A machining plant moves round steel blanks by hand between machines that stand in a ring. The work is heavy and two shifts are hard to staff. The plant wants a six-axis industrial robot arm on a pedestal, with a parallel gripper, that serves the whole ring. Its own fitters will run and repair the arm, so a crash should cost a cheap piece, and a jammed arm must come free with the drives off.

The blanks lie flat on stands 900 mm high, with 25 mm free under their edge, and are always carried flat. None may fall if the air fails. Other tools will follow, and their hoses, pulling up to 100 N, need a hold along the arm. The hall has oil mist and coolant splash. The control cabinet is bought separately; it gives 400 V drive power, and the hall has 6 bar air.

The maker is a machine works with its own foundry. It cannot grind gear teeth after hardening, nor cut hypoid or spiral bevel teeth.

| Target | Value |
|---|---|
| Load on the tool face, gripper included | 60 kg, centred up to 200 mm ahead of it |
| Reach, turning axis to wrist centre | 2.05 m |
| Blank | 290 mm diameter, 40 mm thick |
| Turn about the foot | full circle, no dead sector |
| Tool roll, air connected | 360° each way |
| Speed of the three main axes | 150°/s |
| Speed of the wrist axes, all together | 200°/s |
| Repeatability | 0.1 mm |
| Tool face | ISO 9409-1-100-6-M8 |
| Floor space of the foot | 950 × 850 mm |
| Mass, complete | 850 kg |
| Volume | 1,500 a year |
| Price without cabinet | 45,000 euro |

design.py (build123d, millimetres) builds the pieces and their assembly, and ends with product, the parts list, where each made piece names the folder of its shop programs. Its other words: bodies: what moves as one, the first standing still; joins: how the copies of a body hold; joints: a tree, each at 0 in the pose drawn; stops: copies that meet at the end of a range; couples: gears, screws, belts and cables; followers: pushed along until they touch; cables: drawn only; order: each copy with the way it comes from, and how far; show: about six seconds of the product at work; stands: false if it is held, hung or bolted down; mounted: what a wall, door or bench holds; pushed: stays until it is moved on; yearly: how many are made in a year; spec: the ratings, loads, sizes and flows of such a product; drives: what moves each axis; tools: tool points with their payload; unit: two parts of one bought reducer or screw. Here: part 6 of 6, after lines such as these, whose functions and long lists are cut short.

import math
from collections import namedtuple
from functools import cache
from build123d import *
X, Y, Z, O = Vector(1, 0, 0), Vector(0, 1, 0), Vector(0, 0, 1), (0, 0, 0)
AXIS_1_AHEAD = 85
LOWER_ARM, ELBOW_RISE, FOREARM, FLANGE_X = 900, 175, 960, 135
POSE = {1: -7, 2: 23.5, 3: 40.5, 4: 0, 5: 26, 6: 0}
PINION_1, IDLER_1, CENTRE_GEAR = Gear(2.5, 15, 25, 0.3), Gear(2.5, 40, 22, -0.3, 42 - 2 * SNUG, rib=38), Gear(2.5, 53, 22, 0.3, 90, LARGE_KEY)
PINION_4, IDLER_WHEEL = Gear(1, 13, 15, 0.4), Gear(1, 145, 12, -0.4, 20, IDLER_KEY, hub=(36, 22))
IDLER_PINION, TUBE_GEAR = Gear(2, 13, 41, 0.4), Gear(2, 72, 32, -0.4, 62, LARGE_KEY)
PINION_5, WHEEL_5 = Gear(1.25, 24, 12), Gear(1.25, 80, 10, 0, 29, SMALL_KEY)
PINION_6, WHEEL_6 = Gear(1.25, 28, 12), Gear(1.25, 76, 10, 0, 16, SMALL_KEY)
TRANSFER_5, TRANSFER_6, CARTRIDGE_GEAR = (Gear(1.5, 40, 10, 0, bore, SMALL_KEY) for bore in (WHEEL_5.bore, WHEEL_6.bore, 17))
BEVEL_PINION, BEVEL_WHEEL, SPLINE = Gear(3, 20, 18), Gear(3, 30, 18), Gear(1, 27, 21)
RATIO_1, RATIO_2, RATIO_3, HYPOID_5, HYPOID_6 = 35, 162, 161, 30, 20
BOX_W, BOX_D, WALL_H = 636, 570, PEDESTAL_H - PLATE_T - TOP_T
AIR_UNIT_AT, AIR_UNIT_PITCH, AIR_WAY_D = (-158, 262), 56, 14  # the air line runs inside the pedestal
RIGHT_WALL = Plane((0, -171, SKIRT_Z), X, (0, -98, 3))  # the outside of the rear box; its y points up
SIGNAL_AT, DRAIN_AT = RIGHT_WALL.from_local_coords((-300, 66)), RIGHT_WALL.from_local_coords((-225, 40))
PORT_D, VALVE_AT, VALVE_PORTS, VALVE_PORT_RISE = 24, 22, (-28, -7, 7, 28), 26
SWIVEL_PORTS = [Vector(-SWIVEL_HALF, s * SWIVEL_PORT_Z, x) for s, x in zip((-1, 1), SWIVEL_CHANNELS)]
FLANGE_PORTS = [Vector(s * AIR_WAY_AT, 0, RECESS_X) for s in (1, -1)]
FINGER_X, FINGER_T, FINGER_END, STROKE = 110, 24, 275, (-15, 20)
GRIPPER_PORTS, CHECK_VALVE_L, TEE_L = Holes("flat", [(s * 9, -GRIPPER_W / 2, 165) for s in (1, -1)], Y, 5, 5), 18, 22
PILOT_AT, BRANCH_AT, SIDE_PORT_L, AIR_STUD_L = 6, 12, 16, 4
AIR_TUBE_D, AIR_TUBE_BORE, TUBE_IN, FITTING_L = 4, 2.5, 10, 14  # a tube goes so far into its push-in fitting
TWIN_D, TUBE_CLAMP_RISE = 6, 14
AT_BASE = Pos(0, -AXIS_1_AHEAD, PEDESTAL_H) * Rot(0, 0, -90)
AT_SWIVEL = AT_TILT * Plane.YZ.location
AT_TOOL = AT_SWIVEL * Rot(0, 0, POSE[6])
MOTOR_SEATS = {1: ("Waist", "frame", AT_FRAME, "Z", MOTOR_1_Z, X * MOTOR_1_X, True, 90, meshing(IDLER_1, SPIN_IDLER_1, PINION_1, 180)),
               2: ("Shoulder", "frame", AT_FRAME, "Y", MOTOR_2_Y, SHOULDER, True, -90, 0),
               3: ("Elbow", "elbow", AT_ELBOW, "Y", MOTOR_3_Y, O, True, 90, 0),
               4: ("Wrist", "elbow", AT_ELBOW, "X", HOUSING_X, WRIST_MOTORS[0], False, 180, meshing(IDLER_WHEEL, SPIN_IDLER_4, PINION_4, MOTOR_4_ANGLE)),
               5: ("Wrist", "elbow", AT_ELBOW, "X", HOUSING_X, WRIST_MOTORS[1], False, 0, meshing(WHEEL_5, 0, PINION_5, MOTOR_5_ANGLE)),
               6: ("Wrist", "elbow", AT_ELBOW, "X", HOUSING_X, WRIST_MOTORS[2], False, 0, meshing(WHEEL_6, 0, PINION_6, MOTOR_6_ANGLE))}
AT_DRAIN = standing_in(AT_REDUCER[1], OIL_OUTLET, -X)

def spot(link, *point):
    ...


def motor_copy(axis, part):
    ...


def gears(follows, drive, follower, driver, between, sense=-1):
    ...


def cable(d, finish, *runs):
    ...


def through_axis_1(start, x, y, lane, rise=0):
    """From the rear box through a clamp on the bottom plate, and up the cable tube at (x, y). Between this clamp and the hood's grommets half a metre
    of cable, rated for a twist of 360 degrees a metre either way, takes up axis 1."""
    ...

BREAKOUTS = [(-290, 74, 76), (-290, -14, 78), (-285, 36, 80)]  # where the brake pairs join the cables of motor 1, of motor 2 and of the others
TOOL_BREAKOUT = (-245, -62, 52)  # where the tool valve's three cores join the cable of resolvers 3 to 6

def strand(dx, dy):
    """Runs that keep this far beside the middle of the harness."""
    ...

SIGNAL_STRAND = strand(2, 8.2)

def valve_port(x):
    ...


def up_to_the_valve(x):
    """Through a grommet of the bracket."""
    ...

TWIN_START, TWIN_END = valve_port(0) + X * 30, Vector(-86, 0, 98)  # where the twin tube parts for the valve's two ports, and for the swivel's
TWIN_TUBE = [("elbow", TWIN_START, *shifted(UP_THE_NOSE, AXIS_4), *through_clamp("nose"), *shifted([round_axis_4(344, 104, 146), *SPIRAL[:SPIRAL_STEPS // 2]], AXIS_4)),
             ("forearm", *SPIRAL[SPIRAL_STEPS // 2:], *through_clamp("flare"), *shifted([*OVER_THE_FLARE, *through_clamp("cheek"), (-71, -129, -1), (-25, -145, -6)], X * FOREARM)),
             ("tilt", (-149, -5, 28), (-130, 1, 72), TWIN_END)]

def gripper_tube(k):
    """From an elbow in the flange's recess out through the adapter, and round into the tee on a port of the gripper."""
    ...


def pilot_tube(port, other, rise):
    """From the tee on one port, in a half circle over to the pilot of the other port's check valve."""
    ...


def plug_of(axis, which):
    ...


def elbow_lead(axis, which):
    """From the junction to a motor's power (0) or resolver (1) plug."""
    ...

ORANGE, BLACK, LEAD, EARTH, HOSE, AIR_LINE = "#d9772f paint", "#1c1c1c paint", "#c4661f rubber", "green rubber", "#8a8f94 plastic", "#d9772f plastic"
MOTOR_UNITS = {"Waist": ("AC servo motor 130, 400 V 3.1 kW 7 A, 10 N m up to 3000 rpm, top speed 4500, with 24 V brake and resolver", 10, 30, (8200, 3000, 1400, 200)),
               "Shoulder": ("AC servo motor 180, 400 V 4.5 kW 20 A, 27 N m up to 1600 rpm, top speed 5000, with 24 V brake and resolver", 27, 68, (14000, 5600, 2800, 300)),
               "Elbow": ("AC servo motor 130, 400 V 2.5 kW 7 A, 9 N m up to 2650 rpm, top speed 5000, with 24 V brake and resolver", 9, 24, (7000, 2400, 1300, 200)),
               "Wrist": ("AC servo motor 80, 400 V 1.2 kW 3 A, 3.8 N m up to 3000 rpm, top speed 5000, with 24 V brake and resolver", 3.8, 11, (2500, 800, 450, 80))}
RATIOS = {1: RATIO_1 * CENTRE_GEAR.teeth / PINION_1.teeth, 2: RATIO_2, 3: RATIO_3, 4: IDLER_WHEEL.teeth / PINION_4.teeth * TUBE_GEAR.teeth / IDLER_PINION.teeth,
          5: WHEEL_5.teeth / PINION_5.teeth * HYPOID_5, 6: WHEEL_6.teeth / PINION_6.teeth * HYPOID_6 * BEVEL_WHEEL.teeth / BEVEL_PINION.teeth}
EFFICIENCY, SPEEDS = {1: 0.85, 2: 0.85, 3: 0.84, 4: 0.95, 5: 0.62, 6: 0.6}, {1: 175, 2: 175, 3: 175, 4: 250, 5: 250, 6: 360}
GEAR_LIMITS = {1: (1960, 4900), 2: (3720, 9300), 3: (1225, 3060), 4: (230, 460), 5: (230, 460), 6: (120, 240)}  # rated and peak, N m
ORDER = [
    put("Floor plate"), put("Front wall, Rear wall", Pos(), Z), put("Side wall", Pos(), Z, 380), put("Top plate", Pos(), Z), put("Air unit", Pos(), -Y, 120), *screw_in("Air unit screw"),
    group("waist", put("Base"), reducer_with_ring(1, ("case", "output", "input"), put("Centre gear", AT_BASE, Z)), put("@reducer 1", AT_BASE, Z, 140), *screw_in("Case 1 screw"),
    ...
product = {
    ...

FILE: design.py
    # The wrist is coupled: rotor 5 turns with axis 4 too, and rotor 6 with axes 4 and 5. A couple names one drive only, and "with" one joint
    "couples": [{"follows": "centre gear", "drive": "axis 1", "ratio": -RATIO_1, "between": ["Reducer 1 input-1", "Reducer 1 output-1"], "unit": True},
                gears("idler 1", "centre gear", IDLER_1, CENTRE_GEAR, ["Idler gear-1", "Centre gear-1"]),
                gears("rotor 1", "idler 1", PINION_1, IDLER_1, ["Pinion 1-1", "Idler gear-1"]),
                {"follows": "rotor 2", "drive": "axis 2", "ratio": RATIO_2, "between": ["Reducer 2 input-1", "Reducer 2 output-1"], "unit": True},
                {"follows": "rotor 3", "drive": "axis 3", "ratio": -RATIO_3, "between": ["Reducer 3 input-1", "Reducer 3 output-1"], "unit": True},
                gears("idler 4", "axis 4", IDLER_PINION, TUBE_GEAR, ["Idler pinion-1", "Tube gear-1"]),
                gears("rotor 4", "idler 4", PINION_4, IDLER_WHEEL, ["Pinion 4-1", "Idler wheel-1"]),
                {"follows": "hypoid 5", "drive": "axis 5", "ratio": HYPOID_5, "between": ["Hypoid pinion 5-1", "Hypoid ring 5-1"], "unit": True},
                gears("shaft 5", "hypoid 5", TRANSFER_5, CARTRIDGE_GEAR, ["Transfer gear 5-1", "Cartridge gear-1"]),
                gears("rotor 5", "shaft 5", PINION_5, WHEEL_5, ["Pinion 5-1", "Input gear 5-1"]),
                gears("bevel", "axis 6", BEVEL_PINION, BEVEL_WHEEL, ["Bevel pinion-1", "Bevel wheel-1"]),
                {"follows": "hypoid 6", "drive": "bevel", "ratio": -HYPOID_6, "between": ["Hypoid pinion 6-1", "Hypoid ring 6-1"], "unit": True},
                gears("shaft 6", "hypoid 6", TRANSFER_6, CARTRIDGE_GEAR, ["Transfer gear 6-1", "Cartridge gear-2"]),
                gears("rotor 6", "shaft 6", PINION_6, WHEEL_6, ["Pinion 6-1", "Input gear 6-1"]),
                {"follows": "right finger", "drive": "left finger", "ratio": 1, "between": ["Gripper finger-2", "Gripper finger-1"], "unit": True}],
    "drives": [*[{"joint": f"axis {n}", "by": [motor_copy(n, "stator"), motor_copy(n, "rotor")], "speed": SPEEDS[n], "brake": True,
                  **{word: min(round(torque * RATIOS[n] * EFFICIENCY[n]), limit) for word, torque, limit in zip(("rated", "peak"), MOTOR_UNITS[size][1:3], GEAR_LIMITS[n])},
                  **({"with": "axis 4"} if n > 4 else {})} for n, (size, *_) in MOTOR_SEATS.items()],
               {"joint": "left finger", "by": ["Gripper body-1", "Gripper finger-1"], "rated": 230, "peak": 280, "speed": 100}],
    "tools": [{"on": "Flange shaft-1", "at": spot(AT_TOOL, 0, 0, FLANGE_X), "payload_kg": 60}],
    # Supply, all from the cabinet, which is not part of this product:
    #   six three-phase drive outputs, 400 V: motor 2 20 A (52 peak) on the shoulder socket's 63 A contacts; on the power socket, motor 1 7 A (21) and motor 3 7 A (19)
    #   on the 40 A contacts, motors 4 to 6 3 A each (9) and the loop of all thermistors on eleven 10 A contacts;
    #   two brake rails, 24 V 5 A, on the shoulder socket's 16 A contacts, through the brake board to a pair of cores in each motor's cable. The release rail frees all brakes;
    #   the stop circuit opens the drive contactors and drops it. The hand rail feeds only the buttons, one for each brake: it is dead in service, and is put on by a key switch
    #   in the cabinet while the drives are off, or from a 24 V supply plugged on the socket. A 36 V suppressor across each coil lets its current die at once;
    #   logic rail 24 V 0.3 A and the serial link on the signal socket, to the measuring board, which excites and reads the six resolvers; the 7.2 V battery backs it;
    #   two tool outputs, 24 V 0.05 A, and their common return on the signal socket: by a lead of their own into the resolver cable, and out of it before the gland
    #   to the coils of the tool valve. Each rail is fused in the cabinet.
    #   Earth: from the power socket to a lug in the base, from the harness to a lug on the lower arm, and to frame and elbow by the cores of their motors.
    #   Air, 6 bar: from the filter-regulator through axis 1 and the lower arm to the tool valve, then by a twin tube to the swivel on axis 6, through the flange shaft,
    #   and by two short tubes to the gripper's check valves, each piloted from the other's line.
    "cables": [
        cable(12, LEAD, *through_axis_1([(-335, 85, 75), BREAKOUTS[0]], -15, 10, 27.7), ("frame", (-55, 43, 432), (-56, 44, 470), (-80, 70, 525), (-140, 80, 544), plug_of(1, 0))),  # motor 1, 4 x 1.5 + 4 x 0.5
        cable(15, LEAD, *through_axis_1([(-335, -25, 75), BREAKOUTS[1]], 0, 20, 13.8), ("frame", (-44, 54, 432), (-44, 55, 470), (-30, 90, 525), (30, 190, 535), plug_of(2, 0))),  # motor 2, 4 x 4 + 4 x 0.5
        cable(6, LEAD, *through_axis_1([(-272, -30, 36), (-245, -6, 56)], 0, 2, 21.5, 9.6), ("frame", (-46, 36, 432), (-47, 37, 470), (-76, 68, 535), (-150, 86, 562), plug_of(1, 1))),  # resolver 1
        cable(6, LEAD, *through_axis_1([(-272, -45, 36), (-245, -40, 58)], 14, 12, -24, 9.6), ("frame", (-38, 42, 432), (-38, 43, 470), (-20, 80, 515), (36, 185, 505), plug_of(2, 1))),  # resolver 2
        cable(17, LEAD, *through_axis_1([(-335, 58, 75), BREAKOUTS[2]], -5, -16, -15), *strand(0, -5.3)),  # motors 3 to 6, 4 x 1.5 + 12 x 0.75 + 10 x 0.34
        cable(10, LEAD, *through_axis_1([(-274, -88, 42), TOOL_BREAKOUT], 12, -8, -28.7), *SIGNAL_STRAND),  # resolvers 3 to 6 and the tool cores; it fans out to four plugs
        *[elbow_lead(n, which) for n in (3, 4, 5, 6) for which in (0, 1)],
        cable(7, LEAD, ("ground", (-335, -55, 82), (-308, -60, 94), (-298, -66, 122), (-310, -76, 143), (-336, -80, 146))),  # shoulder socket to brake board
        *[cable(5, LEAD, ("ground", (-336, y, 130), (-310, y + 6, 124), (-296, (y + at[1]) / 2, 102), at)) for y, at in zip((-125, -106, -60), BREAKOUTS)],  # brake board to the motor cables' brake pairs
        cable(6, LEAD, ("ground", SIGNAL_AT - RIGHT_WALL.z_dir * 16, (-300, -130, 72), (-300, -119, 52), (-300, -118, 35))),  # signal socket to measuring board
        cable(4, LEAD, ("ground", SIGNAL_AT - RIGHT_WALL.z_dir * 16 + X * 5.5, (-292, -132, 79), (-276, -96, 70), TOOL_BREAKOUT)),  # signal socket to the tool cores, 3 x 0.25, past the board
        cable(10, "black rubber", ("ground", (AT_BASE.inverse() * AT_DRAIN * Pos(18, 0, 10)).position, (-170, -84, 60), (-215, -105, 56), DRAIN_AT - RIGHT_WALL.z_dir * 26)),  # oil drain hose of axis 1
        cable(3, LEAD, ("ground", (-298, 51, 45), (-298, 15, 48), (-298, -20, 35))),  # battery
        cable(8, HOSE, ("ground", (BOX_D / 2 - AXIS_1_AHEAD, AIR_UNIT_AT[0], -113), (160, AIR_UNIT_AT[0], -113), (60, -90, -120), (5, -8, -80), (0, 0, -30), (0, 0, 20), (20, 2, 84), (22, 2, 140)),
              ("frame", (22, 2, 270), (20, 2, 326)), *strand(-7.3, 5.2)[:-6], ("elbow", (205, -28, -122), (236, -46, -62), *up_to_the_valve(VALVE_PORTS[0]))),  # air to the tool valve
        cable(4, LEAD, SIGNAL_STRAND[-4], ("elbow", (206, 4, -44), *up_to_the_valve(VALVE_PORTS[-1]))),  # the tool cores, from the resolver cable to the coils of the tool valve
        cable(4, EARTH, ("ground", (-335, 44, 64), (-300, 30, 62), (-272, 20, 48), (-282, 18, 29), (-304, 18, 27))),  # earth of the base
        cable(4, EARTH, ("lower arm", (0, -132, 286), (0, -128, 250), (0, -138, 212), (0, -143, 186))),  # earth of the lower arm
        cable(TWIN_D, AIR_LINE, *TWIN_TUBE),  # PA12, twice 4 x 2.5, a spiral with straight ends
        *[cable(AIR_TUBE_D, AIR_LINE, ("elbow", valve_port(x), valve_port(x) + X * 8, TWIN_START)) for x in VALVE_PORTS[1:3]],  # its ends in the valve
        *[cable(AIR_TUBE_D, AIR_LINE, ("tilt", TWIN_END, *(port - X * (FITTING_L + out) for out in (8, 0, -TUBE_IN)))) for port in SWIVEL_PORTS],  # its ends in the swivel
        gripper_tube(0), gripper_tube(1),  # polyurethane, 4 x 2.5
        pilot_tube(*GRIPPER_PORTS.mouths, 4), pilot_tube(*GRIPPER_PORTS.mouths[::-1], 11)],
    "order": ORDER,
    "show": [{"move": {"left finger": STROKE[1], "axis 2": 10, "axis 3": -2, "axis 5": -8}, "seconds": 0.8}, {"move": {"left finger": STROKE[0]}, "seconds": 0.4},
             {"move": {"axis 2": -14, "axis 3": -14, "axis 5": 28}, "seconds": 0.9}, {"move": {"axis 1": -80, "axis 2": 6, "axis 3": -28, "axis 5": 22, "axis 6": 90}, "seconds": 1.3},
             {"move": {"left finger": STROKE[1]}, "seconds": 0.4}, {"move": {"axis 1": -45, "axis 2": -20, "axis 3": -45, "axis 4": 90}, "seconds": 0.9},
             {"move": {"axis 1": -15, "axis 3": -25, "axis 4": 0}, "seconds": 0.7},
             {"move": {**{f"axis {n}": 0 for n in POSE}, "left finger": 0}, "seconds": 0.9}],
    "stands": False, "mounted": ["Floor plate-1"],
    "spec": {"grams": 425000 + 288000 + 11000, "volts": 400, "mates": [["Flange shaft-1", "PCD 100"]],
             "flows": [{"of": "air", "bar": 6, "in": spot(AT_SWIVEL, inlet - X * (FITTING_L - 2)), "out": spot(AT_TOOL, outlet + Vector(0, 2 - SIDE_PORT_L, BRANCH_AT)), "bore": 1.5}
                       for inlet, outlet in zip(SWIVEL_PORTS, FLANGE_PORTS)]},
}
